We need a handheld digital hardness tester for yarn packages. Dye houses and warping rooms want to know how tightly a cone, bobbin or beam is wound before it goes on, and today they squeeze it by hand. Plan on 3,000 a year. Results have to match the records customers already keep, so the scale is fixed. A 10 mm ball stands 2.5 mm out of the foot, and pushing it level with the face is 100 points. The force rises in a straight line from 0.55 N at 0 to 8.065 N at 100. Stay within 0.15 N of that line, upright or level. The tester should be pressed on with 12.5 N, give or take 1 N, whoever holds it and whether it stands on a package or is held against its side.

Packages run from 120 mm cones to warp beams nearly a metre across, and the curve mustn't shift the reading. On the big ones the contact face should be about 45 mm across. Show half a point or better, readable in a dim aisle. Users need to set zero and full scale, hold the highest reading and take an average. Readings also go to a PC through a standard 2.5 mm three-pole jack. Some labs will mount it on their bench stand, which ends in an M5 stud 7 mm long on an 8 mm spindle.

It's a one-hand tool: no more than 200 x 80 x 50 mm and 350 g with batteries in. It should run on batteries any shop sells, 15 hours with the light on. The air is full of lint, and oil on the yarn is a reject. People will need to take the foot off to clean it, and that mustn't upset the calibration.

The designer's answer:

**What the scale demands**

The line from 0.55 to 8.065 N over 2.5 mm is a spring of 3.0 N/mm. One point is 0.025 mm and 0.075 N, so the 0.15 N allowance is two points. Friction and the weight of the moving parts are therefore the main enemies. The foot must also stay on the yarn at 100 points, when the ball alone pushes back with about 8 N.

**One straight line from ball to spring**

A lever or a rack to a dial would fold the length, but each pivot adds friction and catches lint. I put ball, shaft, sensor and spring on one axis. The 3 mm stainless shaft runs dry in two bronze bushes whose outer ends are 39 mm apart.

The measuring spring is 0.7 mm stainless wire, 4.1 mm mean diameter, 10.15 active coils: 70,000 × 0.7⁴ / (8 × 4.1³ × 10.15) = 3.0 N/mm. The moving parts weigh about 0.12 N, which counts upright and not level. I preload the spring by 0.16 mm, or 0.48 N, so the wanted 0.55 N lies between the two positions.

A flange on the shaft rests on the upper bush and sets the outward stop. The slider meets the end of its channel at 3.0 mm, half a millimetre beyond full scale.

**Reading 0.0125 mm without touching**

Half a point is 0.0125 mm. A potentiometer wiper dragging with 0.2 N would shift the reading by 0.2 / 0.075 = 2.7 points. An optical scale would need sealing from lint. I use a capacitive scale: copper tabs at 5 mm pitch on a strip of circuit laminate, 0.35 mm behind the main board. The 3 mm travel stays within one pitch, so the position is never ambiguous.

An acetal slider pressed on the shaft carries the scale. It has 0.2 mm clearance each side in the channel, and a fin in a slot of the frame keeps the scale facing the board.

**The same push from every hand**

Dead weight would need 12.5 / 9.81 = 1.27 kg, far over 350 g. Leaving the force to the user gives a different number for each one. So the hand holds a sprung sleeve, the foot body, which slides down the foot tube. When its top reaches a groove on the tube, the force is right. The first groove, after 1.3 mm, is for upright use and the second, after 3.6 mm, for level use.

The foot spring is 1.4 mm wire, 23.6 mm mean diameter, 3 active coils: 81,500 × 1.4⁴ / (8 × 23.6³ × 3) = 0.99 N/mm. Compressed 10.3 mm it gives 10.2 N. The tester, less the sleeve, adds 2.3 N, making 12.5 N. At 100 points, 4.4 N is left on the face. Level, the weight no longer helps and the first groove would give only 10.2 N, so the second lies 2.3 / 0.99 = 2.3 mm nearer the foot.

A thumb on one side of the 41 mm sleeve tries to cock it. With a 20 mm liner it locks only above a friction of 20 / (2 × 20.5) = 0.49, so a PTFE-lined bush won't lock, though its drag still adds to the push. The sleeve is aluminium: its 19.4 cm³ in stainless would add 103 g and bring the tester to 402 g.

**Small cones and big beams on one foot**

A foot hollowed to fit a small cone fails on a large package. With a 55 mm radius across a 37 mm face, the rims would hold the middle 2.3 mm off a 400 mm package, nearly the whole stroke. So the plate round the ball stays flat and sets the height, and a separate ring limits how far the tester can rock.

The ring is reversible. One end is flat, 45 mm across and level with the plate, for packages above 400 mm. The other is a saddle whose bottom lies 1.1 mm behind the face. Its four horns stand 0.4 mm proud and just meet a 400 mm package. Three ball plungers hold the ring either way up. After anodising, its side is to be laser marked with the package sizes for each end and with the line of the saddle, which leaves no edge to catch yarn. These marks aren't in the model yet.

**A foot that comes off and goes back**

The foot tube's pilot stands in the stem, and its shoulder lands on the stem's end. Three cone-point screws bear on the upper flank of a groove and draw the shoulder tight. The ball is set on its own thread and locked by a nut on the shaft, so removing the foot doesn't touch the setting. The ball has 0.4 mm all round in the tube.

With the foot off, the foot spring would push the sleeve 9 mm up the tube, and both could come off. So the shoulder is the top of a 0.8 mm rim that holds them. They go on the tube from below, before the plate is pressed on.

**Batteries and housing**

A coin cell holds about 0.6 Wh, only 5 h at 0.12 W. Two AAA cells give about 1 Ah at 2.4 V, or 20 h. End to end they would need a bay 44 mm longer, so they lie side by side, one each side of the frame.

The aluminium frame carries stem, spring and board, and has the M5 thread for the stand at its top. A knob closes that hole, which is also the way to the preload adjuster. Forces on the ball and from the stand therefore bypass the plastic housing.

**How the pieces are made**

- Shells, battery door and slider are injection moulded, which 3,000 a year supports. They need draft and even walls, and the shells' openings for stem, knob and jack lie on the parting line. The slider's bore is reamed afterwards.
- The frame is milled from sawn bar, with round inside corners.
- Stem, collar, tube, plate, sleeve, ring, flange and adjuster are turned, with reliefs behind the threads and lead-ins at the fits. The shaft is also ground.
- Contacts are stamped and keypad films die cut.
- Bought: ball, nut, lined bush, plungers, screws, display, connector strip, snap domes, jack and cells.

**Order of assembly**

1. Press the bushes into the stem. Press the flange on the shaft, pass it through, and add nut and ball.
2. Fit adjuster, spring, slider and scale to the frame. Screw in the stem, push the shaft home in the slider, and screw on the board.
3. Build keypad, window and display into the front shell, then lay in the movement.
4. Wire and close the rear shell; fit the collar.
5. Set ball and preload, fit the knob, the foot and its screws, then ring, cells, door and jack plug.

**Check against the brief**

The model doesn't yet have the ball cage and races required below: its sleeve still runs on the lined bush.

- Force line: to be tested. By calculation the worst case is level at 100 points: 0.48 + 2.5 × 3.0 = 7.98 N, 0.085 N low. Springs sorted to 0.5% add 0.04 N, which leaves less than 0.03 N for bush drag.
- Pressing force: **missed** when pushed at the sleeve's rim or held level, to be tested upright when pushed evenly. Without friction it is 12.5 N by calculation with the sleeve at the right groove, upright or level. A foot spring 10% off its rate would use up the whole 1 N, so the springs are sorted to 3% of their force at the mark, at most 0.03 × 12.5 = 0.4 N when level. A bush friction of about 0.04 with the push at the sleeve's rim would also use up the 1 N. At 0.1, usual for a dry PTFE lining so lightly loaded, that push adds about 2.6 N upright and 3.2 N level. Level, the tester's 2.3 N also hangs about 55 mm beyond the middle of the bush; if the hand alone carries it, that adds 2 × 2.3 × 55 / 20 × 0.1 = 1.3 N however evenly the sleeve is pushed. Before release the sleeve must run on a ball cage between hardened races. The cage's length, its fit, what keeps it in place and how its balls stay clear of the tube's two grooves have still to be worked out, and its dry drag is to be tested. Stopping at the wrong groove puts the force 2.3 N out; whether users choose the right one is to be tested. The sleeve meets the plate only 0.4 mm beyond the second groove, at 12.9 N, and any harder push then goes straight to the yarn; more travel there has to be worked out with the cage, and whether users stop short of that is to be tested. Pushing by the case, or using a stand, bypasses the sleeve and gives whatever force is applied. Will the buyer accept 12.5 N only where the hand holds the sleeve, with a stand loaded separately?
- Package range: met for a firm surface with the ring the right way up and its saddle in line with the package, since the flat plate then sets the height. Nothing keys the ring: turned about 40° out of line, two horns would stand on the package's crest and hold the face 0.4 mm off, an error of 16 points. Before release a key must keep the saddle in line with the case. The ring's flat end is level with the plate, so on a beam every 0.025 mm by which it stood proud would cost a point; that fit is to be tested. With the saddle left on, a 1 m beam would meet the horns first and hold the face 0.24 mm off, an error of nearly 10 points. The marks planned for the ring's side will show which end to use and how to line up the saddle; whether users heed them is to be tested. The flat end doesn't stop rocking: 2° on a 1 m beam would lift the middle of the face 500 × 0.035² / 2 = 0.31 mm, an error of 12 points. On a 120 mm cone the horns stand about 1 mm clear. On both, the hand must keep the tester square, and how well it does is to be tested. Sprung steadies beside the plate, to help it, have still to be designed. How far soft yarn sinks under the narrow contact is to be tested.
- Flat face: met, 45 mm over the outside and 44.4 mm within the broken edge, with a 2.8 mm gap between the flats of plate and ring.
- Half-point resolution: to be tested; it is 1/400 of the scale pitch.
- Controls, light and data: met in layout, with five keys, a backlight and the 2.5 mm jack. The firmware for zero, full scale, highest, average and data is to be tested, as is reading the display in a dim aisle.
- Stand: met, M5 thread 7.5 mm deep behind an 8.8 mm opening.
- Size: met, 177 x 69.2 x 45 mm of the 200 x 80 x 50 allowed, including ball, knob and jack plug.
- Mass: met, 299 g of 350 g, with cells.
- One hand: to be tested. The lowest key is centred 68 mm above the sleeve, so the keys are for before and after the push.
- Running time: about 20 h by calculation against the 15 h asked, to be tested.
- Lint and oil: nothing is lubricated, and the sleeve's ball cage must run dry too; bush and cage life in lint is to be tested. With the ring's flat end in use, the sleeve at rest leaves 1.3 mm open above the saddle, where lint can reach the foot spring and would reach the cage; a cover for this gap must be added.
- Cleaning: the foot comes off and returns to a hard shoulder, but how closely isn't shown and is to be tested; 0.025 mm of lint trapped there would cost a point, so both faces must be wiped first. Off the stem, the tube's rim holds the sleeve and its spring.

design.py (build123d, millimetres) builds the pieces and their assembly, and ends with product, the parts list, where each made piece names the folder of its shop programs. Its other words: bodies: what moves as one, the first standing still; joins: how the copies of a body hold; joints: a tree, each at 0 in the pose drawn; after: joints that move first; holds_by: the pair that keeps a setting, or hand, or load; lifted: off the floor for this move; flexible: thin and springy; stops: copies that meet at the end of a range; followers: pushed along until they touch; springs: their two ends; cables: drawn only; order: each copy with the way it comes from, and how far; show: about six seconds of the product at work; stands: false if it is held, hung or bolted down; comes_out: pulls right out; along: threaded on before the wire is fixed; yearly: how many are made in a year; spec: the ratings, loads, sizes and flows of such a product; turn: leaves its place by turning; aside: pushed off its place meanwhile; harnesses: wires and cables with their ends, holds and runs, cut to length. Part 1 of 2:

FILE: design.py
"""Digital yarn package hardness tester with a 10 mm ball and a reversible end ring."""
import functools
import math

from build123d import *


# Foot; heights count from the ball's tip
STROKE, OVERTRAVEL = 2.5, 0.5  # 0 to 100 H, then on to the inner stop
BALL_D, BALL_FLAT = 10, 9.5
FACE_Z = STROKE
EDGE = 0.3  # chamfer on turned edges
LEAD_IN = 0.2  # at the mouths of close bores
RING_D, RING_BORE, RING_H = 45, 41.5, 10  # height from the flat end to the saddle's bottom
SADDLE_R, SADDLE_W, RING_SIDE_H, RING_BLANK_H = 55, 28.5, 10.5, 11.5  # the saddle leaves four flat-topped horns
HORN_OUT = 0.4  # turned over, the horns just meet a 400 mm package, so the face lands on every smaller one too
RIB_BORE, RIB_H, RAMP_W, RAMP_H = 39, 1.9, 0.45, 0.65  # the detent balls bear on the middle of a 35 degree ramp
SEAT_H = (RING_BLANK_H - HORN_OUT + RIB_H) / 2
PLATE_D, PLATE_H, LEDGE_H = RIB_BORE - 0.1, 7.3, 1
FACE_D, TAPER_H = 37.1, 5.2  # tapered, so that a tilted ring can't wedge
PLUNGERS, PLUNGER_D, PLUNGER_L, PLUNGER_BALL, PLUNGER_PLAY = 3, 3, 7, 2, 0.04  # set in retaining compound
PLUNGER_R, PLUNGER_H, PLUNGER_OUT = 19.35, 4.35, 0.55  # its nose
BODY_D, BODY_H, BODY_TRAVEL, BODY_EDGE = 41, 20.7, 4, 0.5  # the sprung outer ring, by which the hand presses the foot on the yarn
BODY_Z = FACE_Z + PLATE_H + BODY_TRAVEL
WELL_D, WELL_W, WELL_H = 25.5, 4, 10  # ring groove for the foot spring, by its middle
LINER_D, LINER_L, BODY_BORE = 17, 20, 15.3  # ISO 3547 PTFE-lined bush, pressed up to a lip
TUBE_D, TUBE_BORE, TUBE_L, TUBE_PLAY, TUBE_TIGHT = 15, 10.8, 41, 0.04, 0.04
TUBE_SEAT_D, TUBE_RIM_H = 14.5, 0.8  # the seat for the plate passes through the liner; the rim keeps foot body and spring on the tube
TUBE_Z = FACE_Z + LEDGE_H
WAIST_D, WAIST_W, WAIST_DROP = 12.5, 0.6, 0.15  # the set screws' cones bear on this groove's upper flank and draw the tube's shoulder tight
INDEX_TRAVEL, LEVEL_TRAVEL, INDEX_D, INDEX_W = 1.3, 3.6, 14.7, 0.5  # at 12.5 N the foot body's top is at the middle of the first groove with the tester upright, of the second with it level

# Stem and collar
STEM_Z = BODY_Z + BODY_H + TUBE_RIM_H
STEM_D, STEM_L = 17.5, 46.7
SOCKET_D, SOCKET_H, SOCKET_PLAY = 13.5, 9.7, 0.03
FLATS_ACROSS, FLATS_H, FLATS_L, FLATS_R = 12, 21.7, 7, 3  # for a spanner
COLLAR_THREAD, STEM_THREAD, FINE_PITCH = 20, 10, 1
BAND_FROM, BAND_TO, SHANK_D, SHOULDER_H = 5.2, 12.7, 14, 33.7  # the collar's lip seats under the band
SET_SCREWS, SET_D, SET_L, SET_TIP, SET_H, SET_ANGLE = 3, 2, 3, 0.5, 2.3, 98
COLLAR_Z, COLLAR_D, COLLAR_H, COLLAR_CONE, COLLAR_BORE = 39, 29.5, 15, 4, 17.7
COLLAR_LIP, RELIEF_D, RELIEF_W, CUP_D, CUP_H, CUP_GAP = 1.5, 20.3, 2, 25, 6, 0.5  # the cup hoops the shells and clears their ends
BUSH_D, BUSH_L, BUSH_RIM_D, BUSH_RIM_H, BUSH_TIGHT = 6, 4, 8, 1, 0.03

# Movement
SHAFT_D, SHAFT_PLAY, SHAFT_TIGHT = 3, 0.05, 0.03  # the bushes close by 0.02 when pressed in; flange and slider are pressed on
SHAFT_Z, STUD_D, STUD_PLAY, STUD_L, BALL_HOLE_H = 5, 3, 0.08, 8, 5.5  # M3-6e, its crests ground with the journal to pass the bushes; the ball is screwed to its projection and locked by a nut
NUT_ACROSS, NUT_H = 5.5, 1.5  # ISO 4035 M3
FLANGE_Z = STEM_Z + STEM_L + BUSH_RIM_H
FLANGE_D, FLANGE_H, FLANGE_GRIP = 6, 9, 6
SLIDER_Z = FLANGE_Z + FLANGE_H
SLIDER_L, SLIDER_WALL, SLIDER_END, SLIDER_PLAY = 26, 1.2, 2.3, 0.2  # carried by the shaft, clear of channel and board
FIN_PLAY, FIN_H = 0.2, 1.4  # a fin in a slot of the frame keeps the scale facing the board
SPIGOT_D, SPIGOT_L = 3.1, 2
SHAFT_L, JOURNAL_L = SLIDER_Z + SLIDER_L + SPIGOT_L - SHAFT_Z, SLIDER_Z - FLANGE_GRIP - SHAFT_Z
SCALE_W, SCALE_L, SCALE_T, SCALE_GAP, SCALE_PITCH = 7.5, 21.5, 0.8, 0.35, 5
PEG_D, PEG_MOULDED_D, PEG_HEAD_D, PEGS = 1.5, 1.35, 2.3, [(0, 8.75), (-1.2, -8.25)]  # the scale fits one way only
ADJUSTER_D, ADJUSTER_L, ADJUSTER_HEAD_D, ADJUSTER_HEAD_H, SLOT_W, SLOT_H = 3, 11, 4.8, 1.5, 0.6, 1
STUD_NECK_D, STUD_NECK_L = 2.3, 1
FRAME_Z = STEM_Z + SHOULDER_H
FRAME_W, FRAME_L, FRAME_FRONT, FRAME_BACK, BLOCK_T, BLOCK_H = 16, 92.5, -4, 5, 14, 17
CHANNEL_W, CHANNEL_FROM, CHANNEL_FLOOR, CHANNEL_R, GALLERY_W = 8, 15, 3.5, 2.2, 5.5
CHANNEL_TO = SLIDER_Z + SLIDER_L + STROKE + OVERTRAVEL - FRAME_Z
FIN_SLOT_W, FIN_SLOT_FROM, FIN_SLOT_TO = 4.6, 44, 55
BRIDGE_FROM, BRIDGE_TO, OPENING_W, OPENING_TO, STEM_HOLE_H = 65, 71, 11, 85, 16.5
LOCK_H = (BRIDGE_FROM + BRIDGE_TO) / 2  # a nylon-tipped set screw, reached from the battery bay, locks the adjuster
LOCK_D, LOCK_L, LOCK_TIP_D, LOCK_TIP_OUT, LOCK_TIP_IN, LOCK_HOLE = 3, 4, 1.5, 0.75, 0.8, 3.8
FRAME_SCREW_D, FRAME_SCREWS = 2, [(x, z) for z in (91, 126) for x in (-6, 6)]
MOUNT_SCREWS = [(x, z) for z in (104, 136) for x in (-6, 6)]  # hold the frame to the rear shell, under the battery door
KNOB_D, KNOB_H, KNOB_SHANK_D, KNOB_SHANK_L, KNURLS, KNURL_DEPTH = 16.5, 5, 8.5, 10.5, 53, 0.7
KNOB_THREAD, KNOB_THREAD_L, KNOB_NECK_D, KNOB_NECK_L = 5, 8, 3.9, 1.5  # ISO M5, as on a test stand

# Springs: wire, outside diameter, active coils, free length, fitted length
MEASURING_SPRING = (0.7, 4.8, 10.15, 13.16, 13)  # 0.48 N and half the moving parts' 0.12 N weight start the scale; 3.0 N/mm
FOOT_SPRING = (1.4, 25, 3, 23, WELL_H + BODY_TRAVEL)  # 10.2 N at the first groove, where the tester's own weight on the foot makes it 12.5 N; 12.5 N at the second
CELL_SPRING = (0.45, 5.5, 3.5, 8.5, 5)

# Housing; rows of height, half width and edge radius from the neck to the top corner
SIDE = [(46, 13, 12.2), (53, 13.1, 12.2), (60, 13.9, 12), (66, 15.6, 11.2), (72, 18.6, 10.3), (79, 23.3, 9.4),
        (86, 27.3, 8.5), (93, 29.9, 7.7), (102, 31.5, 7), (114, 32.4, 6.5), (127, 32.5, 6), (143, 31.7, 5.3)]
TOP_Z, CROWN_R, CORNER_X, CORNER_R, CORNER_ANGLE, TOP_EDGE = 164.5, 150, 23.8, 6.5, 8, 4.8
HALF_DEPTH, DRAFT = 13, 1.5
WALL, RIB, LIP_H, LIP_PLAY, PLAY = 2, 1.2, 1.5, 0.1, 0.15
NECK_Z = COLLAR_Z + COLLAR_H
VIEW_Z, VIEW_W, VIEW_H = 143.2, 43, 12
BEZEL_W, BEZEL_TOP, BEZEL_CORNER, BEZEL_BOTTOM, BEZEL_DEPTH = 47.5, 153, 133, 130.2, 1.4
PAD_BOTTOM, PAD_R, PAD_SWEEP, PAD_CORNER, PAD_TOP, PAD_CORNER_R = 92.2, 23.5, 69, (24.4, 130.9), 128.5, 1.8
KEY_Z, KEY_ACROSS, KEY_UP, KEY_D = 113, 12, 10.8, 8.2
KEYS = [(0, KEY_Z + KEY_UP), (-KEY_ACROSS, KEY_Z), (0, KEY_Z), (KEY_ACROSS, KEY_Z), (0, KEY_Z - KEY_UP)]
DISH_Z, DISH_DEPTH, DISH_ACROSS, DISH_R = 73.5, 1.5, 38, 28  # thumb dish: a cap of an ellipsoid
PORT_Z, PORT_Y, PORT_X, STUB_D, STUB_L, STUB_TIP_D = 139.5, -1.5, 31.9, 2.8, 4.7, 3.2
JACK_L, JACK_W, NOSE_D, NOSE_L, JACK_BORE = 9, 5, 4, 2.4, 2.55  # takes a 2.5 mm three-pole plug
BOSS_D, PILOT_D, SCREW_HOLE, HEAD_HOLE, HEAD_Y = 4.6, 1.85, 2.4, 4.6, 0.3
NECK_SCREWS, TOP_SCREWS = [(-12.5, 76), (12.5, 76)], [(-20, 156.5), (20, 156.5)]
CASE_SCREWS = NECK_SCREWS + TOP_SCREWS
BOARD_SCREWS = [(-11.5, 156.5), (11.5, 156.5)]

# Keypad, display and main board
FILM_T, OVERLAY_T = 0.1, 0.2  # polyester; only the unbroken film flexes over the domes
SPACER_T, KEY_BOARD_T, PAD_DEPTH, DOME_D, DOME_H, DOME_HOLE, VENT_W = 0.3, 0.8, 1.4, 7, 0.3, 7.3, 3
KEY_BOARD_Y = PAD_DEPTH - HALF_DEPTH
TAIL_X, TAIL_Z, TAIL_HOLE = 14, 114, (11, 17)  # where the keypad's flat cable leaves
LCD_Z, LCD_W, LCD_H, LCD_T, LCD_LEDGE, LCD_Y = 143.5, 50, 20, 2.8, 2.5, -9.7
WINDOW_W, WINDOW_H, WINDOW_T, GUIDE_W, GUIDE_H, GUIDE_T = 47.5, 17.5, 1, 44, 17, 1.2
LIGHT_FILM_T = 0.1  # reflector behind the light guide and diffuser before it, taped along their edges
STRIP_L, STRIP_W, STRIP_H = LCD_W, 2.2, 3.7  # squeezed 16%
STRIP_Z, GUIDE_Z = LCD_Z + (LCD_H - LCD_LEDGE) / 2, LCD_Z - LCD_LEDGE / 2
BOARD_T, BOARD_EDGE = 1.2, [(22, 87), (27.5, 100), (27.5, 153.7), (15.5, 153.7), (15.5, 159.8)]
BOARD_Y, BOARD_LOW, BOARD_HIGH = FRAME_FRONT - BOARD_T, BOARD_EDGE[0][1], BOARD_EDGE[-1][1]
LCD_PINS, LCD_PITCH, KEY_SOCKET_Z, TAIL_SOCKET_Z, CELL_SOCKET = 14, 2, 118.5, 92.5, (-23.9, 138)
PHASES, FINGERS, FINGER_X, FINGER_L, PICKUP_X, PICKUP_W, SCALE_TABS = 4, 16, -1.3, 3.8, 2.4, 1.6, 3
SENSOR_Z = SLIDER_Z + (SLIDER_L + STROKE) / 2
KEY_NETS = ["CAL", "MAX", "ZERO", "MEAN", "POWER", "GND"]

# Battery bay for two IEC R03 cells
CELL_X, CELL_Y, CELL_L, BAY_Z, BAY_W, BAY_FLOOR, BAY_R = 15, 6, 44.3, 122.5, 41, 0.8, 4
CONTACT_T, CONTACT_W, CONTACT_LOW, CONTACT_HIGH, LINK_LOW, PIP_D, PIP_H = 0.4, 9.6, -4, 4.5, 1, 3, 0.7
TAG_W, TAG_L, TAG_HOLE, CONTACT_R, KEEPER_T, KEEPER_GAP = 2.4, 4.8, 1, 0.4, 1, 7
TOOTH_OUT, TOOTH_FROM, TOOTH_TO = 0.25, -3, -1.5  # barbs that bite into the slots
CONTACT_SPAN = CELL_L + PIP_H + CELL_SPRING[-1]
BAY_LOW, BAY_HIGH = BAY_Z - CONTACT_SPAN / 2, BAY_Z + CONTACT_SPAN / 2
DOOR_Z, DOOR_W, DOOR_L, DOOR_T, DOOR_R = 94, 44, 56.8, 1.5, 3
DOOR_Y = HALF_DEPTH - DOOR_T
TONGUE_X, TONGUE_W, TONGUE_L = 12, 6, 1.8
LATCH_W, LATCH_T, LATCH_H, LATCH_OUT, BARB = 8, 1.2, 7, 3, 0.9  # lets go at about 5 N; the door's edge stops it
BARB_Y, NAIL_W, NAIL_L = -DOOR_T - LIP_PLAY, 11, 3  # the latch ends under the back's level, in a recess for a finger nail

ON_BASE = (Align.CENTER, Align.CENTER, Align.MIN)


def level(y):
    """The plane at depth y, seen from the front."""
    return Plane.XZ.offset(-y)


def turned(*corners):
    """A round piece from the corners of its half section: diameter, height and, if it has one, chamfer."""
    with BuildPart() as piece:
        with BuildSketch(Plane.XZ) as section:
            with BuildLine():
                Polyline([(c[0] / 2, c[1]) for c in corners], close=True)
            make_face()
            for d, z, size in (c for c in corners if len(c) == 3):
                chamfer(section.vertices().sort_by_distance((d / 2, z))[0], size)
        revolve(axis=Axis.Z)
    return piece.part


def make_end_ring():
    root, under = RIB_BORE + 2 * RAMP_W, SEAT_H - RIB_H
    with BuildPart() as ring:
        add(turned((RING_BORE, 0, EDGE), (RING_D, 0, EDGE), (RING_D, RING_BLANK_H, EDGE), (RING_BORE, RING_BLANK_H, EDGE), (RING_BORE, SEAT_H),
                   (root, SEAT_H), (RIB_BORE, SEAT_H - RAMP_H), (RIB_BORE, under + RAMP_H), (root, under), (RING_BORE, under)))
        with BuildSketch(Plane.XZ):  # the saddle for small packages, and the flats beside it
            with Locations((0, RING_H + SADDLE_R)):
                Circle(SADDLE_R)
            with Locations((-SADDLE_W, RING_SIDE_H), (SADDLE_W, RING_SIDE_H)):
                Rectangle(SADDLE_W, RING_H, align=(Align.CENTER, Align.MIN))
        extrude(amount=RING_D, both=True, mode=Mode.SUBTRACT)
    return ring.part


def radial(count, radius, z, angle):
    """Places round the axis, with their z pointing outward."""
    return [Rot(0, 0, angle + k * 360 / count) * Location((radius, 0, z), (0, 90, 0)) for k in range(count)]


def make_foot_plate():
    with BuildPart() as plate:
        add(turned((TUBE_BORE, 0, EDGE), (FACE_D, 0, EDGE), (PLATE_D, TAPER_H), (PLATE_D, SEAT_H), (BODY_D, SEAT_H), (BODY_D, PLATE_H),
                   (TUBE_SEAT_D, PLATE_H, EDGE), (TUBE_SEAT_D, LEDGE_H), (TUBE_BORE, LEDGE_H)))
        with Locations(radial(PLUNGERS, PLUNGER_R - PLUNGER_L, PLUNGER_H, 90)):
            Cylinder(PLUNGER_D / 2, 2 * PLUNGER_L, align=ON_BASE, mode=Mode.SUBTRACT)
    return plate.part


def make_foot_tube():
    slide, press, pilot = TUBE_D - TUBE_PLAY, TUBE_SEAT_D + TUBE_TIGHT, SOCKET_D - SOCKET_PLAY
    seat, shoulder = PLATE_H - LEDGE_H, STEM_Z - TUBE_Z
    rim = shoulder - TUBE_RIM_H
    with BuildPart() as tube:
        add(turned((TUBE_BORE, 0), (press, 0, EDGE), (press, seat), (slide, seat), (slide, rim), (STEM_D, rim, LEAD_IN), (STEM_D, shoulder, LEAD_IN),
                   (pilot, shoulder), (pilot, TUBE_L, EDGE), (TUBE_BORE, TUBE_L)))
        with BuildSketch(Plane.XZ):  # grooves with 45 degree flanks
            for d, z, width in ((WAIST_D, SET_H - WAIST_DROP, WAIST_W), (INDEX_D, -TUBE_RIM_H - INDEX_TRAVEL, INDEX_W),
                                (INDEX_D, -TUBE_RIM_H - LEVEL_TRAVEL, INDEX_W)):
                with Locations((d / 2, shoulder + z)):
                    Polygon((0, -width / 2), (1, -width / 2 - 1), (1, width / 2 + 1), (0, width / 2), align=None)
        revolve(axis=Axis.Z, mode=Mode.SUBTRACT)
    return tube.part


def make_foot_body():
    inner, outer = WELL_D - WELL_W, WELL_D + WELL_W
    return turned((LINER_D, 0, EDGE), (inner, 0), (inner, WELL_H), (outer, WELL_H), (outer, 0), (BODY_D, 0, LEAD_IN), (BODY_D, BODY_H, BODY_EDGE),
                  (BODY_BORE, BODY_H), (BODY_BORE, LINER_L), (LINER_D, LINER_L))


def make_stem():
    root, lead = STEM_THREAD - 1.5 * FINE_PITCH, 0.7 * FINE_PITCH
    with BuildPart() as stem:
        add(turned((SOCKET_D, 0, LEAD_IN), (STEM_D, 0, EDGE), (STEM_D, BAND_FROM), (COLLAR_THREAD, BAND_FROM, lead), (COLLAR_THREAD, BAND_TO, lead),
                   (SHANK_D, BAND_TO), (SHANK_D, SHOULDER_H, EDGE), (root, SHOULDER_H), (root, SHOULDER_H + RELIEF_W),
                   (STEM_THREAD, SHOULDER_H + RELIEF_W), (STEM_THREAD, STEM_L, lead), (BUSH_D, STEM_L), (BUSH_D, SOCKET_H), (SOCKET_D, SOCKET_H)))
        with BuildSketch(Plane.XZ):
            with Locations((0, FLATS_H)), GridLocations(FLATS_ACROSS + 2 * FLATS_R, 0, 2, 1):
                SlotCenterToCenter(FLATS_L, 2 * FLATS_R, rotation=90)
        extrude(amount=SHANK_D, both=True, mode=Mode.SUBTRACT)
        with Locations(radial(SET_SCREWS, 0, SET_H, SET_ANGLE)):
            Cylinder(SET_D / 2, STEM_D, align=ON_BASE, mode=Mode.SUBTRACT)
    return stem.part


def make_collar():
    floor = COLLAR_H - CUP_H
    return turned((COLLAR_BORE, 0), (COLLAR_D, 0, COLLAR_CONE), (COLLAR_D, COLLAR_H, BODY_EDGE), (CUP_D, COLLAR_H, EDGE), (CUP_D, floor), (COLLAR_THREAD, floor),
                  (COLLAR_THREAD, COLLAR_LIP + RELIEF_W), (RELIEF_D, COLLAR_LIP + RELIEF_W), (RELIEF_D, COLLAR_LIP), (COLLAR_BORE, COLLAR_LIP))


def make_bush():
    seat = BUSH_D + BUSH_TIGHT
    return turned((SHAFT_D, -BUSH_L, LEAD_IN), (seat, -BUSH_L, EDGE), (seat, 0), (BUSH_RIM_D, 0), (BUSH_RIM_D, BUSH_RIM_H), (SHAFT_D, BUSH_RIM_H, LEAD_IN))


def make_shaft():
    journal, seat = SHAFT_D - SHAFT_PLAY, SHAFT_D + SHAFT_TIGHT
    return turned((0, 0), (journal, 0, EDGE), (journal, JOURNAL_L), (seat, JOURNAL_L + 1), (seat, SHAFT_L, EDGE), (0, SHAFT_L))


def make_shaft_flange():
    return turned((SHAFT_D, 0), (FLANGE_D, 0, EDGE), (FLANGE_D, FLANGE_H, EDGE), (SHAFT_D, FLANGE_H, LEAD_IN))


def make_adjuster():
    head, neck, end = ADJUSTER_HEAD_H, ADJUSTER_HEAD_H + STUD_NECK_L, ADJUSTER_HEAD_H + ADJUSTER_L
    with BuildPart() as adjuster:
        add(turned((0, -SPIGOT_L), (SPIGOT_D, -SPIGOT_L, EDGE), (SPIGOT_D, 0), (ADJUSTER_HEAD_D, 0), (ADJUSTER_HEAD_D, head),
                   (STUD_NECK_D, head), (STUD_NECK_D, neck), (ADJUSTER_D, neck), (ADJUSTER_D, end, EDGE), (0, end)))
        with Locations((0, 0, end)):
            Box(2 * ADJUSTER_D, SLOT_W, 2 * SLOT_H, mode=Mode.SUBTRACT)
    return adjuster.part


def knurled_rod():
    """The section of drawn straight-knurled rod."""
    with BuildSketch() as section:
        Circle(KNOB_D / 2)
        with PolarLocations(KNOB_D / 2, KNURLS, 180 / KNURLS):
            RegularPolygon(KNURL_DEPTH, 3, rotation=180, mode=Mode.SUBTRACT)
    return section.face()


def make_knob():
    top = KNOB_SHANK_L + KNOB_H
    with BuildPart() as knob:
        add(turned((0, -KNOB_THREAD_L), (KNOB_THREAD, -KNOB_THREAD_L, BODY_EDGE), (KNOB_THREAD, -KNOB_NECK_L), (KNOB_NECK_D, -KNOB_NECK_L), (KNOB_NECK_D, 0),
                   (KNOB_SHANK_D, 0, EDGE), (KNOB_SHANK_D, KNOB_SHANK_L), (KNOB_D, KNOB_SHANK_L, BODY_EDGE), (KNOB_D, top, BODY_EDGE), (0, top)))
        extrude(knurled_rod(), amount=2 * top, both=True, mode=Mode.INTERSECT)
    return knob.part


def make_frame():
    with BuildPart() as frame:
        Box(FRAME_W, BLOCK_T, BLOCK_H, align=ON_BASE)
        with Locations((0, (FRAME_FRONT + FRAME_BACK) / 2)):
            Box(FRAME_W, FRAME_BACK - FRAME_FRONT, FRAME_L, align=ON_BASE)
        with BuildSketch(level(CHANNEL_FLOOR)):  # the slider's channel, and the narrower gallery for the spring
            with Locations((0, CHANNEL_FROM)):
                for width, end in ((CHANNEL_W, CHANNEL_TO), (GALLERY_W, BRIDGE_FROM)):
                    RectangleRounded(width, end - CHANNEL_FROM, CHANNEL_R, align=(Align.CENTER, Align.MIN))
        extrude(amount=BLOCK_T, mode=Mode.SUBTRACT)
        with BuildSketch(Plane.XZ):  # slot for the slider's fin; opening for the adjuster's end and the door's latch
            for width, start, end in ((FIN_SLOT_W, FIN_SLOT_FROM, FIN_SLOT_TO), (OPENING_W, BRIDGE_TO, OPENING_TO)):
                with Locations((0, start)):
                    RectangleRounded(width, end - start, CHANNEL_R, align=(Align.CENTER, Align.MIN))
        extrude(amount=BLOCK_T, both=True, mode=Mode.SUBTRACT)
        Cylinder(STEM_THREAD / 2, STEM_HOLE_H - 2 * FINE_PITCH, align=ON_BASE, mode=Mode.SUBTRACT)
        Cylinder((STEM_THREAD - FINE_PITCH) / 2, STEM_HOLE_H, align=ON_BASE, mode=Mode.SUBTRACT)
        with Locations((0, 0, FRAME_L)):
            Hole(KNOB_THREAD / 2, FRAME_L - OPENING_TO + 1)
            Hole(ADJUSTER_D / 2, FRAME_L - BRIDGE_FROM + 1)
        with Locations(*[level(FRAME_FRONT) * Pos(x, z - FRAME_Z) for x, z in FRAME_SCREWS + MOUNT_SCREWS]):
            Hole(FRAME_SCREW_D / 2)
        with Locations(radial(1, 0, LOCK_H, 90)):
            Cylinder((LOCK_D - 0.5) / 2, BLOCK_T, align=ON_BASE, mode=Mode.SUBTRACT)
        with Locations(radial(1, ADJUSTER_D / 2 - EDGE, LOCK_H, 90)):
            Cylinder(LOCK_D / 2, BLOCK_T, align=ON_BASE, mode=Mode.SUBTRACT)
    return frame.part


def make_slider(reamed=True, staked=True):
    width, back, seat = CHANNEL_W - 2 * SLIDER_PLAY, CHANNEL_FLOOR - SLIDER_PLAY, FRAME_FRONT + SCALE_GAP + SCALE_T
    peg = turned((0, 0), (PEG_D, 0), (PEG_D, SCALE_T - (PEG_HEAD_D - PEG_D) / 2), (PEG_HEAD_D, SCALE_T), (0, SCALE_T))
    with BuildPart() as slider:
        with BuildSketch(Plane.XZ) as plan:
            RectangleRounded(width, SLIDER_L, CHANNEL_R - SLIDER_PLAY)
        extrude(amount=-FRAME_FRONT - SCALE_GAP, taper=0.6)
        extrude(plan.sketch, amount=-back, taper=0.6)
        with BuildSketch(level(seat)):  # the scale lies between two lands
            Rectangle(CHANNEL_W, SCALE_L + 2 * PLAY)
        extrude(amount=WALL, mode=Mode.SUBTRACT)
        with Locations(level(seat)), Locations(PEGS):
            if staked:  # hot staking swells the pegs in the scale's holes and heads them flush in its countersinks
                add(peg)
            else:
                Cylinder(PEG_MOULDED_D / 2, peg.volume / (math.pi * PEG_MOULDED_D ** 2 / 4), align=ON_BASE)
        with BuildSketch(level(back)):
            RectangleRounded(width - 2 * SLIDER_WALL, SLIDER_L - 2 * SLIDER_END, 0.8)
        extrude(amount=back - seat - SLIDER_WALL, taper=1, mode=Mode.SUBTRACT)
        with BuildSketch(level(back)):
            with Locations((0, (SLIDER_L - SLIDER_END) / 2)):
                SlotOverall(FIN_SLOT_W - FIN_PLAY, SLIDER_END - 2 * SLIDER_PLAY)
        extrude(amount=-FIN_H)
        if reamed:
            Hole(SHAFT_D / 2)
    return slider.part


def make_scale(countersunk=True):
    with BuildPart() as strip:
        Box(SCALE_W, SCALE_L, SCALE_T, align=ON_BASE)
        with Locations(Plane.XY.offset(SCALE_T)), Locations(PEGS):
            if countersunk:
                CounterSinkHole(PEG_D / 2, PEG_HEAD_D / 2, counter_sink_angle=90)
    return strip.part


def make_spring(sizes):
    wire, outer, *_, fitted = sizes
    return turned((outer - 2 * wire, 0), (outer, 0), (outer, fitted), (outer - 2 * wire, fitted))


def housing_section(depth, wall):
    """The housing's outline at a depth from the seam, taken wall inside its skin."""
    def inset(edge):
        r, full = edge - wall, HALF_DEPTH - wall
        return wall + depth * math.tan(math.radians(DRAFT)) + r - r * math.sqrt(1 - (max(depth, 0) / full) ** (2 * full / r))

    crown = Vector(0, TOP_Z - CROWN_R)
    corner = crown + Vector(CORNER_X, math.sqrt((CROWN_R - CORNER_R) ** 2 - CORNER_X ** 2))
    out, radius = Vector(1, 0).rotate(Axis.Z, CORNER_ANGLE), CORNER_R - inset(TOP_EDGE)
    ends, heights = [(0, 1), out.rotate(Axis.Z, 90)], [z for z, _, _ in SIDE] + [corner.Y]
    rim = Edge.make_spline([(x, z) for z, x, _ in SIDE] + [corner + out * CORNER_R], ends, parameters=heights, scale=False)
    points = [Vector(x, z) + rim.tangent_at(Vector(x, z)).rotate(Axis.Z, 90) * inset(edge) for z, x, edge in SIDE] + [corner + out * radius]
    shoulder = corner + (corner - crown).normalized() * radius
    with BuildSketch() as section:
        with BuildLine():
            add(Edge.make_spline(points, ends, parameters=heights, scale=False))
            RadiusArc(points[-1], shoulder, -radius)
            mirror(about=Plane.YZ)
            ThreePointArc(shoulder, (0, TOP_Z - inset(TOP_EDGE)), (-shoulder.X, shoulder.Y))
            Line(points[0], (-points[0].X, points[0].Y))
        make_face()
    return section.face()


@functools.cache
def hull(side, wall=0):
    """Half of the housing as a solid, side -1 the front; it starts a little beyond the seam."""
    depths = [(HALF_DEPTH - wall) * math.sin(math.radians(a)) for a in (-12, 4, 20, 35, 48, 60, 71, 81, 90)]
    return Solid.make_loft([level(side * d) * housing_section(d, wall).outer_wire() for d in depths])


def pad_outline(grow=0):
    x, z = (size + grow for size in PAD_CORNER)
    with BuildSketch() as pad:
        with BuildLine():
            bowl = CenterArc((0, PAD_BOTTOM + PAD_R), PAD_R + grow, -90 - PAD_SWEEP, 2 * PAD_SWEEP)
            TangentArc(bowl @ 1, (x, z), tangent=bowl % 1)
            ThreePointArc((x, z), (0, PAD_TOP + grow), (-x, z))
            TangentArc(bowl @ 0, (-x, z), tangent=-(bowl % 0))
        make_face()
        fillet(pad.vertices().group_by(Axis.Y)[-1], PAD_CORNER_R + grow)
    return pad.sketch


def dish(grow=0):
    with BuildPart() as ellipsoid:
        with BuildSketch(Plane.XY):
            Ellipse(DISH_ACROSS + grow, DISH_R + grow)
            split(bisect_by=Plane.XZ)
        revolve(axis=Axis.X)
    return Pos(0, DISH_DEPTH - HALF_DEPTH - DISH_R, DISH_Z) * ellipsoid.part


def notches(side):
    """Openings for the knob, the data socket and the stem, each open toward the other shell."""
    with BuildPart() as cuts:
        for plane, y, d in ((Plane((0, 0, TOP_Z), (0, 1, 0)), 0, KNOB_SHANK_D), (Plane((0, 0, FRAME_Z), (0, 1, 0)), 0, SHANK_D),
                            (Plane((PORT_X, 0, PORT_Z), (0, 1, 0), (1, 0, 0)), PORT_Y, NOSE_D)):
            with BuildSketch(plane):
                SlotCenterPoint((y - side * WALL, 0), (y, 0), d + 2 * PLAY)
            extrude(amount=WALL + 1, both=True)
    return cuts.part


def shell_half(side, fittings):
    """A shell with its lip, its spigot for the collar, the rib under the frame, and its own fittings inside."""
    with BuildPart() as room:
        add(hull(side, WALL))
        add(fittings, mode=Mode.SUBTRACT)
        with BuildSketch(level(side * HALF_DEPTH)):  # this rib centres the stem under the frame
            with Locations((0, FRAME_Z - RIB / 2 - PLAY)):
                Rectangle(DOOR_W, RIB + 0.1)
        extrude(amount=side * HALF_DEPTH, taper=0.6, mode=Mode.SUBTRACT)
    with BuildPart() as shell:
        add(hull(side))
        split(bisect_by=Plane.XZ, keep=Keep.TOP if side < 0 else Keep.BOTTOM)
        with BuildSketch(Plane.XZ):  # tongue on the rear shell, rebate in the front one
            add(housing_section(0, WALL / 2 + side * LIP_PLAY))
            with Locations((0, NECK_Z + WALL + side * PLAY)):
                Rectangle(DOOR_W, NECK_Z, align=(Align.CENTER, Align.MAX), mode=Mode.SUBTRACT)
        extrude(amount=LIP_H, mode=Mode.ADD if side > 0 else Mode.SUBTRACT)
        add(room.part, mode=Mode.SUBTRACT)
        spigot, end = CUP_D - 2 * LIP_PLAY, NECK_Z - CUP_H + CUP_GAP
        add(turned((0, 0), (RING_D, 0), (RING_D, NECK_Z + 1), (spigot, NECK_Z + PLAY), (spigot, end), (0, end)), mode=Mode.SUBTRACT)
        add(notches(side), mode=Mode.SUBTRACT)
    return shell.part


def make_front_shell():
    face, sill = level(-HALF_DEPTH), VIEW_Z - VIEW_H / 2
    with BuildPart() as fittings:
        add(dish(WALL))
        with BuildSketch(face):
            add(pad_outline(RIB))
        extrude(amount=-PAD_DEPTH - 0.8 * WALL)
        with BuildSketch(face):  # frame round the display
            with Locations((0, LCD_Z)):
                RectangleRounded(LCD_W + 2 * (RIB + PLAY), LCD_H + 2 * (RIB + PLAY), RIB)
        extrude(amount=-HALF_DEPTH - BOARD_Y + 2 * PLAY, taper=1)
        for places, top in ((CASE_SCREWS, -LIP_H), (BOARD_SCREWS, BOARD_Y)):
            with BuildSketch(face):
                with Locations(places):
                    Circle(BOSS_D / 2 + 0.1)
            extrude(amount=-HALF_DEPTH - top, taper=0.6)
    with BuildPart() as shell:
        add(shell_half(-1, fittings.part))
        add(dish(), mode=Mode.SUBTRACT)
        with BuildSketch(face):
            add(pad_outline(PLAY))
        extrude(amount=PAD_DEPTH, both=True, mode=Mode.SUBTRACT)
        for y, width, top, corner, bottom, r in ((-HALF_DEPTH - 0.1, BEZEL_W, BEZEL_TOP, BEZEL_CORNER, BEZEL_BOTTOM, 2),
                                                 (BEZEL_DEPTH - HALF_DEPTH, VIEW_W + 2 * PLAY, sill + VIEW_H + PLAY, sill - PLAY, sill - 2 * PLAY, 0.8)):
            with BuildSketch(level(y)) as bezel:  # slopes down to the display; its lower edge follows the keypad
                with BuildLine():
                    edge = Polyline((-width / 2, corner), (-width / 2, top), (width / 2, top), (width / 2, corner))
                    ThreePointArc(edge @ 1, (0, bottom), edge @ 0)
                make_face()
                fillet(bezel.vertices(), r)
        loft(mode=Mode.SUBTRACT)
        with BuildSketch(face):
            with Locations((0, VIEW_Z)):
                RectangleRounded(VIEW_W, VIEW_H, 0.8)
            with Locations((TAIL_X, TAIL_Z)):
                RectangleRounded(*TAIL_HOLE, 1.5)
        extrude(amount=-2 * WALL, mode=Mode.SUBTRACT)
        for y, width, height in ((WALL - HALF_DEPTH, WINDOW_W, WINDOW_H), (LCD_Y, LCD_W, LCD_H)):
            with BuildSketch(level(y)):  # seats of the window and the glass
                with Locations((0, LCD_Z)):
                    Rectangle(width + 3 * PLAY, height + 3 * PLAY)
            extrude(amount=y - BOARD_Y, taper=-0.6, mode=Mode.SUBTRACT)
        for places, skin in ((NECK_SCREWS, 1.2 * WALL), (TOP_SCREWS + BOARD_SCREWS, 0.9 * WALL)):
            with BuildSketch(Plane.XZ):  # pilot holes; at the neck they end sooner, as the face falls away
                with Locations(places):
                    Circle(PILOT_D / 2)
            extrude(amount=HALF_DEPTH - skin, taper=0.6, mode=Mode.SUBTRACT)
    return shell.part


def bay(grow=0):
    """The room for the cells, one each side of a tunnel whose roof carries the frame."""
    length = CONTACT_SPAN + 2 * (CONTACT_T + grow if grow else -KEEPER_T)
    with BuildPart() as room:
        with BuildSketch(level(DOOR_Y)):
            with Locations((0, BAY_Z)):
                Rectangle(BAY_W + 2 * grow, length + 0.2)
        extrude(amount=DOOR_Y - BAY_FLOOR + grow, taper=0.6)
        fillet(room.edges().filter_by(Axis.Z).group_by(Axis.Y)[0], BAY_R + grow)
        with BuildSketch(Plane.XY.offset(BAY_Z)):
            Trapezoid(FRAME_W + 1 + 2 * (RIB - grow), 2 * (FRAME_BACK + RIB - grow), 89)
        extrude(amount=length, both=True, mode=Mode.SUBTRACT)
    return room.part


def screw_wells(grow=0):
    with BuildPart() as wells:
        with BuildSketch(level(HALF_DEPTH + 1)):
            with Locations(CASE_SCREWS):
                Circle(HEAD_HOLE / 2 + PLAY + grow)
        extrude(amount=HALF_DEPTH + 1 - HEAD_Y + grow * (HEAD_Y + LIP_H) / RIB, taper=0.6)
    return wells.part


def catches():
    """Pockets under the rear wall for the door's tongues."""
    with BuildPart() as pockets:
        with BuildSketch(level(DOOR_Y + LIP_PLAY)):
            with Locations((-TONGUE_X, DOOR_Z - 0.3), (TONGUE_X, DOOR_Z - 0.3)):
                Rectangle(TONGUE_W + 1, 2 * TONGUE_L + 0.4)
        extrude(amount=WALL)
    return pockets.part


def make_rear_shell():
    middle, top = (0, DOOR_Z + DOOR_L / 2), (0, DOOR_Z + DOOR_L)
    with BuildPart() as fittings:
        add(bay(RIB))
        add(screw_wells(RIB))
        with BuildSketch(level(HALF_DEPTH)):
            with Locations(middle):
                RectangleRounded(DOOR_W + 2 * DOOR_T, DOOR_L + 2 * WALL, DOOR_R)
            with Locations(top):  # the barb catches under this ledge
                RectangleRounded(NAIL_W + 2 * DOOR_T, 2 * (LATCH_OUT + NAIL_L + DOOR_T), DOOR_R)
        extrude(amount=2 * DOOR_T)
    with BuildPart() as shell:
        add(shell_half(1, fittings.part))
        with BuildSketch(level(DOOR_Y)):
            with Locations(middle):
                RectangleRounded(DOOR_W + 2 * PLAY, DOOR_L + 2 * PLAY, DOOR_R + PLAY)
            with Locations(top):
                RectangleRounded(NAIL_W, 2 * (LATCH_OUT + NAIL_L), WALL)
        extrude(amount=-WALL, mode=Mode.SUBTRACT)
        with BuildSketch(level(HALF_DEPTH)):  # room for the latch
            with Locations((0, DOOR_Z + DOOR_L + (LATCH_OUT - LATCH_T - PLAY) / 2)):
                Rectangle(LATCH_W + 1, LATCH_OUT + LATCH_T + 2 * PLAY)
        extrude(amount=2 * WALL, mode=Mode.SUBTRACT)
        for cut in (bay(), screw_wells(), catches()):
            add(cut, mode=Mode.SUBTRACT)
        for way in (-1, 1):  # T-slots for the contacts at both ends
            with BuildSketch(level(CELL_Y + CONTACT_LOW)):
                with Locations((0, BAY_Z + way * (CONTACT_SPAN + CONTACT_T) / 2)), GridLocations(2 * CELL_X, 0, 2, 1):
                    Rectangle(CONTACT_W - 0.1, CONTACT_T)
                    with Locations((0, -way * KEEPER_T)):
                        Rectangle(KEEPER_GAP, 2 * KEEPER_T)
            extrude(amount=CELL_Y + CONTACT_LOW - DOOR_Y, taper=-0.6, mode=Mode.SUBTRACT)
        with BuildSketch(level(CELL_Y + LINK_LOW)):  # the link crosses the tunnel
            with Locations((0, BAY_HIGH + CONTACT_T - KEEPER_T)):
                Rectangle(2 * CELL_X, 2 * KEEPER_T)
        extrude(amount=CELL_Y + LINK_LOW - DOOR_Y, taper=-0.6, mode=Mode.SUBTRACT)
        with BuildSketch(level(CELL_Y)):  # holes for the solder tags and the screws
            with Locations((0, BAY_LOW + PLAY)), GridLocations(2 * CELL_X, 0, 2, 1):
                Rectangle(TAG_W + 2 * PLAY, 2 * (CONTACT_T + PLAY))
            with Locations(CASE_SCREWS):
                Circle(SCREW_HOLE / 2)
        extrude(amount=HALF_DEPTH, mode=Mode.SUBTRACT)
        with BuildSketch(level(FRAME_BACK)):  # holes for the frame's screws and the adjuster's lock
            with Locations(MOUNT_SCREWS):
                Circle(SCREW_HOLE / 2)
            with Locations((0, FRAME_Z + LOCK_H)):
                Circle(LOCK_HOLE / 2)
        extrude(amount=WALL, both=True, mode=Mode.SUBTRACT)
    return shell.part


def latch_line():
    """The middle line of the door's hairpin spring, in y and z."""
    root, tip, top = DOOR_L - LATCH_T / 2, DOOR_L + LATCH_OUT - LATCH_T / 2, DOOR_T - LATCH_T / 2 - LIP_PLAY
    with BuildLine() as hairpin:
        down = Line((top, root), (-LATCH_H, root + PLAY))
        up = Line((-LATCH_H, tip - PLAY), (top, tip))
        TangentArc(down @ 1, up @ 0, tangent=down % 1)
    return hairpin.wire()


def make_battery_door():
    hairpin, tip, top = latch_line(), DOOR_L + LATCH_OUT, DOOR_T - LATCH_T / 2
    with BuildPart() as door:
        with BuildSketch(Plane.XZ):
            RectangleRounded(DOOR_W, DOOR_L, DOOR_R, align=(Align.CENTER, Align.MIN))
        extrude(amount=-DOOR_T, taper=5)
        with BuildSketch(Plane.XZ):
            with Locations((-TONGUE_X, -0.3), (TONGUE_X, -0.3)):
                Rectangle(TONGUE_W, 2 * TONGUE_L)
        extrude(amount=RIB, taper=5)
        with BuildSketch(Plane.YZ):
            SlotArc(hairpin, LATCH_T)
            Polygon((top, tip - LATCH_T / 2), (top, tip), (BARB_Y, tip), (BARB_Y, tip + BARB), (BARB_Y - 0.4, tip + BARB),
                    (BARB_Y - 3, tip - LATCH_T / 2), align=None)  # barb with its 30 degree lead-in
        extrude(amount=LATCH_W / 2, both=True)
    return door.part


def contact_blank(link):
    """The flat outline of a single contact with its solder tag, or of the link between the cells."""
    with BuildSketch() as blank:
        with Locations((0, CONTACT_HIGH)):
            Rectangle(*((2 * CELL_X, CONTACT_HIGH - LINK_LOW) if link else (TAG_W, CONTACT_HIGH - CONTACT_LOW + TAG_L)), align=(Align.CENTER, Align.MAX))
            with GridLocations(2 * CELL_X, 0, 1 + link, 1):
                Rectangle(CONTACT_W, CONTACT_HIGH - CONTACT_LOW, align=(Align.CENTER, Align.MAX))
        fillet(blank.vertices(), CONTACT_R)
        with GridLocations(2 * CELL_X, 0, 1 + link, 1):
            root, tip = CONTACT_W / 2, CONTACT_W / 2 + TOOTH_OUT
            Polygon((-root, TOOTH_FROM), (root, TOOTH_FROM), (tip, TOOTH_TO), (-tip, TOOTH_TO), align=None)
        if not link:
            with Locations((0, CONTACT_LOW - TAG_L + TAG_W / 2)):
                Circle(TAG_HOLE / 2, mode=Mode.SUBTRACT)
    return blank.sketch


def embossed(blank, places):
    """A contact with flat-topped pips whose walls slope at 45 degrees."""
    with BuildPart() as sheet:
        extrude(blank, amount=CONTACT_T)
        for z, mode in ((CONTACT_T, Mode.ADD), (0, Mode.SUBTRACT)):
            with Locations(*[(x, 0, z) for x in places]):
                Cone(PIP_D / 2 + PIP_H, PIP_D / 2, PIP_H, align=ON_BASE, mode=mode)
    return sheet.part


def make_cell_contact():
    return embossed(contact_blank(False), [0])


def make_link_contact():
    return embossed(contact_blank(True), [-CELL_X, CELL_X])


def make_key_overlay():
    with BuildPart() as overlay:
        extrude(pad_outline(), amount=OVERLAY_T)
        with Locations(KEYS):
            Hole(KEY_D / 2)
    return overlay.part


def make_key_film():
    with BuildPart() as film:
        extrude(pad_outline(), amount=FILM_T)
    return film.part


def make_key_spacer():
    with BuildPart() as spacer:
        extrude(pad_outline(), amount=SPACER_T)
        with Locations(KEYS):
            Hole(DOME_HOLE / 2)
        with BuildSketch():  # channels let a pressed key's air pass to the others
            with Locations((0, KEY_Z)):
                Rectangle(2 * KEY_ACROSS, VENT_W)
                Rectangle(VENT_W, 2 * KEY_UP)
        extrude(amount=SPACER_T, mode=Mode.SUBTRACT)
    return spacer.part


def make_key_board():
    with BuildPart() as board:
        extrude(pad_outline(), amount=KEY_BOARD_T)
    return board.part


def make_main_board():
    with BuildPart() as board:
        with BuildSketch() as plan:
            Polygon(*BOARD_EDGE, *[(-x, z) for x, z in BOARD_EDGE[::-1]], align=None)
            fillet(plan.vertices(), 1)
            with Locations(FRAME_SCREWS + BOARD_SCREWS):
                Circle(SCREW_HOLE / 2, mode=Mode.SUBTRACT)
        extrude(amount=BOARD_T)
    return board.part


def make_window():
    with BuildPart() as window:
        Box(WINDOW_W, WINDOW_H, WINDOW_T, align=ON_BASE)
    return window.part


def make_light_guide():
    with BuildPart() as guide:
        Box(GUIDE_W, GUIDE_H, GUIDE_T, align=ON_BASE)
    return guide.part


def make_reflector():
    with BuildPart() as film:
        Box(GUIDE_W, GUIDE_H, LIGHT_FILM_T, align=ON_BASE)
    return film.part


def make_port_plug():
    pin, reach, bead, tip = 2.4, 6, 0.25, STUB_L - STUB_TIP_D / 2
    with BuildPart() as plug:
        add(turned((0, -reach), (pin, -reach, EDGE), (pin, 0), (STUB_D, 0), (STUB_D, tip), (0, tip)))
        with Locations((0, 0, tip)):
            Sphere(STUB_TIP_D / 2)
        with Locations((0, 0, -reach / 3), (0, 0, -2 * reach / 3)):  # rings, squeezed 12% in the socket
            Torus(pin / 2 - bead, 2 * bead)
    return plug.part


# Bought parts
def make_ball(d):
    with BuildPart() as ball:
        Sphere(d / 2)
    return ball.part


def make_indenter_ball():
    with BuildPart() as ball:
        Sphere(BALL_D / 2, align=ON_BASE)
        split(bisect_by=Plane.XY.offset(BALL_FLAT), keep=Keep.BOTTOM)
        with Locations((0, 0, BALL_FLAT)):
            Hole(STUD_D / 2, BALL_HOLE_H)
    return ball.part


def make_lock_nut():
    with BuildPart() as nut:
        with BuildSketch():
            RegularPolygon(NUT_ACROSS / 2, 6, major_radius=False)
            Circle(STUD_D / 2, mode=Mode.SUBTRACT)
        extrude(amount=NUT_H)
        add(turned((0, 0), (NUT_ACROSS + 1, 0, 0.5), (NUT_ACROSS + 1, NUT_H, 0.5), (0, NUT_H)), mode=Mode.INTERSECT)
    return nut.part


def make_liner():
    return turned((TUBE_D, 0, LEAD_IN), (LINER_D, 0, EDGE), (LINER_D, LINER_L, EDGE), (TUBE_D, LINER_L, LEAD_IN))


def make_plunger_body():
    seat, bore, mouth = PLUNGER_D - PLUNGER_PLAY, PLUNGER_BALL + 0.06, PLUNGER_BALL - 0.1
    return turned((0, -PLUNGER_L), (seat, -PLUNGER_L, EDGE), (seat, 0, EDGE), (mouth, 0), (mouth, -0.03), (bore, -0.2), (bore, -2.2), (0, -2.2))


def make_lcd():
    with BuildPart() as glass:
        with Locations((0, 0, -LCD_T / 2)):
            Box(LCD_W, LCD_H, LCD_T)
        with Locations((0, LCD_H / 2, -LCD_T)):  # contact ledge
            Box(LCD_W, 2 * LCD_LEDGE, LCD_T, mode=Mode.SUBTRACT)
    return glass.part


def make_connector_strip():
    with BuildPart() as strip:
        Box(STRIP_L, STRIP_W, STRIP_H, align=ON_BASE)
    return strip.part


def make_key_dome():
    with BuildPart() as dome:
        with BuildSketch(Plane.XZ):
            with BuildLine():
                under = TangentArc((0, DOME_H - 0.08), (DOME_D / 2, 0), tangent=(1, 0))
                over = TangentArc((0, DOME_H), (DOME_D / 2, 0.08), tangent=(1, 0))
                Line(under @ 0, over @ 0)
                Line(under @ 1, over @ 1)
            make_face()
        revolve(axis=Axis.Z)
    return dome.part


def make_data_socket():
    with BuildPart() as socket:
        with Locations((0, 0, -NOSE_L - JACK_L / 2)):
            Box(JACK_W, 2 * (PORT_Y - FRAME_FRONT), JACK_L)
        with Locations((0, 0, -NOSE_L / 2)):
            Cylinder(NOSE_D / 2, NOSE_L)
        Hole(JACK_BORE / 2)
    return socket.part


def make_cell():
    return turned((0, 0), (10.3, 0, 0.4), (10.3, CELL_L - 1.2, 0.4), (3.7, CELL_L - 1.2), (3.7, CELL_L), (0, CELL_L))


def make_pan_screw(d, length, head_d, head_h, tip_d, tip_l):
    with BuildPart() as screw:
        add(turned((0, -length), (tip_d, -length), (d, tip_l - length), (d, 0), (head_d, 0), (head_d, head_h, head_h / 2), (0, head_h)))
        with Locations((0, 0, head_h)):
            for angle in (0, 90):
                Box(d, 0.5, head_h, rotation=(0, 0, angle), mode=Mode.SUBTRACT)
    return screw.part


def make_set_screw():
    with BuildPart() as screw:
        add(turned((0, -SET_L), (SET_D, -SET_L, (SET_D - SET_TIP) / 2), (SET_D, 0, 0.2), (0, 0)))
        with BuildSketch():
            RegularPolygon(0.9 / 2, 6, major_radius=False)
        extrude(amount=-1.2, mode=Mode.SUBTRACT)
    return screw.part


def make_lock_screw():
    floor = LOCK_TIP_OUT + LOCK_TIP_IN
    with BuildPart() as screw:
        add(turned((0, floor), (LOCK_TIP_D, floor), (LOCK_TIP_D, LOCK_TIP_OUT), (LOCK_D, LOCK_TIP_OUT, EDGE), (LOCK_D, LOCK_L, EDGE), (0, LOCK_L)))
        with BuildSketch(Plane.XY.offset(LOCK_L)):
            RegularPolygon(1.5 / 2, 6, major_radius=False)
        extrude(amount=-1.2, mode=Mode.SUBTRACT)
    return screw.part


def make_lock_tip():
    return turned((0, 0), (LOCK_TIP_D, 0, 0.1), (LOCK_TIP_D, LOCK_TIP_OUT + LOCK_TIP_IN), (0, LOCK_TIP_OUT + LOCK_TIP_IN))

FORWARD, SIDEWAYS, BACKWARD, DOWNWARD = (90, 0, 0), (0, 90, 0), (-90, 0, 0), (0, 180, 0)
SPRING_Z = SLIDER_Z + SLIDER_L
ADJUSTER_Z = SPRING_Z + MEASURING_SPRING[-1]
PLUNGER_PLACES = radial(PLUNGERS, PLUNGER_R, FACE_Z + PLUNGER_H, 90)
SET_PLACES = radial(SET_SCREWS, (WAIST_D + SET_TIP - WAIST_W) / 2 + WAIST_DROP + SET_L, STEM_Z + SET_H, SET_ANGLE)
LOCK_PLACE = Location((0, ADJUSTER_D / 2, FRAME_Z + LOCK_H), BACKWARD)

if __name__ == "__main__":
    bush, contact, cell, cell_spring, dome = make_bush(), make_cell_contact(), make_cell(), make_spring(CELL_SPRING), make_key_dome()
    plunger, plunger_ball, set_screw = make_plunger_body(), make_ball(PLUNGER_BALL), make_set_screw()
    frame_screw = make_pan_screw(FRAME_SCREW_D, 5, 4, 1.6, 1.5, 0.25)
    board_screw, case_screw = (make_pan_screw(2.2, length, 4.2, 1.8, 0.4, 1.8) for length in (6.5, 9.5))
    assembly = Compound(children=[
        Location((0, 0, FRAME_Z)) * make_frame(),  # Frame-1
        Location((0, 0, STEM_Z)) * make_stem(),  # Stem-1
        Location((0, 0, STEM_Z + SOCKET_H), DOWNWARD) * bush,  # Bush-1
        Location((0, 0, STEM_Z + STEM_L)) * bush,  # Bush-2
        Location((0, 0, SHAFT_Z)) * make_shaft(),  # Shaft-1
        Location((0, 0, 0)) * make_indenter_ball(),  # Indenter ball-1
        Location((0, 0, BALL_FLAT)) * make_lock_nut(),  # Lock nut-1
        Location((0, 0, FLANGE_Z)) * make_shaft_flange(),  # Shaft flange-1
        Location((0, 0, SLIDER_Z + SLIDER_L / 2)) * make_slider(),  # Slider-1
        Location((0, FRAME_FRONT + SCALE_GAP + SCALE_T, SLIDER_Z + SLIDER_L / 2), FORWARD) * make_scale(),  # Scale-1
        Location((0, 0, SPRING_Z)) * make_spring(MEASURING_SPRING),  # Measuring spring-1
        Location((0, 0, ADJUSTER_Z)) * make_adjuster(),  # Adjuster-1
        Location((0, 0, FRAME_Z + FRAME_L)) * make_knob(),  # Knob-1
        Location((0, 0, COLLAR_Z)) * make_collar(),  # Collar-1
        *[place * set_screw for place in SET_PLACES],  # Set screw
        LOCK_PLACE * make_lock_screw(),  # Lock screw-1
        LOCK_PLACE * make_lock_tip(),  # Lock tip-1
        Location((0, 0, TUBE_Z)) * make_foot_tube(),  # Foot tube-1
        Location((0, 0, FACE_Z)) * make_foot_plate(),  # Foot plate-1
        Location((0, 0, FACE_Z + PLATE_H)) * make_spring(FOOT_SPRING),  # Foot spring-1
        Location((0, 0, BODY_Z)) * make_foot_body(),  # Foot body-1
        Location((0, 0, BODY_Z)) * make_liner(),  # Liner-1
        *[place * plunger for place in PLUNGER_PLACES],  # Plunger body
        *[place * Pos(0, 0, PLUNGER_OUT - PLUNGER_BALL / 2) * plunger_ball for place in PLUNGER_PLACES],  # Plunger ball
        Location((0, 0, FACE_Z)) * make_end_ring(),  # End ring-1
        Location((0, 0, 0)) * make_front_shell(),  # Front shell-1
        Location((0, 0, 0)) * make_rear_shell(),  # Rear shell-1
        Location((0, DOOR_Y, DOOR_Z)) * make_battery_door(),  # Battery door-1
        *[Location((x, HEAD_Y, z), BACKWARD) * case_screw for x, z in CASE_SCREWS],  # Case screw
        Location((0, KEY_BOARD_Y, 0), FORWARD) * make_key_board(),  # Key board-1
        Location((0, KEY_BOARD_Y - KEY_BOARD_T, 0), FORWARD) * make_key_spacer(),  # Key spacer-1
        *[Location((x, KEY_BOARD_Y - KEY_BOARD_T, z), FORWARD) * dome for x, z in KEYS],  # Key dome
        Location((0, KEY_BOARD_Y - KEY_BOARD_T - SPACER_T, 0), FORWARD) * make_key_film(),  # Key film-1
        Location((0, KEY_BOARD_Y - KEY_BOARD_T - SPACER_T - FILM_T, 0), FORWARD) * make_key_overlay(),  # Key overlay-1
        Location((0, WALL + WINDOW_T - HALF_DEPTH, LCD_Z), FORWARD) * make_window(),  # Window-1
        Location((0, LCD_Y, LCD_Z), FORWARD) * make_lcd(),  # LCD-1
        Location((0, BOARD_Y, STRIP_Z), FORWARD) * make_connector_strip(),  # Connector strip-1
        Location((0, BOARD_Y, GUIDE_Z), FORWARD) * make_reflector(),  # Reflector-1
        Location((0, BOARD_Y - LIGHT_FILM_T, GUIDE_Z), FORWARD) * make_light_guide(),  # Light guide-1
        Location((0, BOARD_Y - LIGHT_FILM_T - GUIDE_T, GUIDE_Z), FORWARD) * make_reflector(),  # Diffuser-1
        Location((0, FRAME_FRONT, 0), FORWARD) * make_main_board(),  # Main board-1
        *[Location((x, BOARD_Y, z), FORWARD) * frame_screw for x, z in FRAME_SCREWS],  # Frame screw
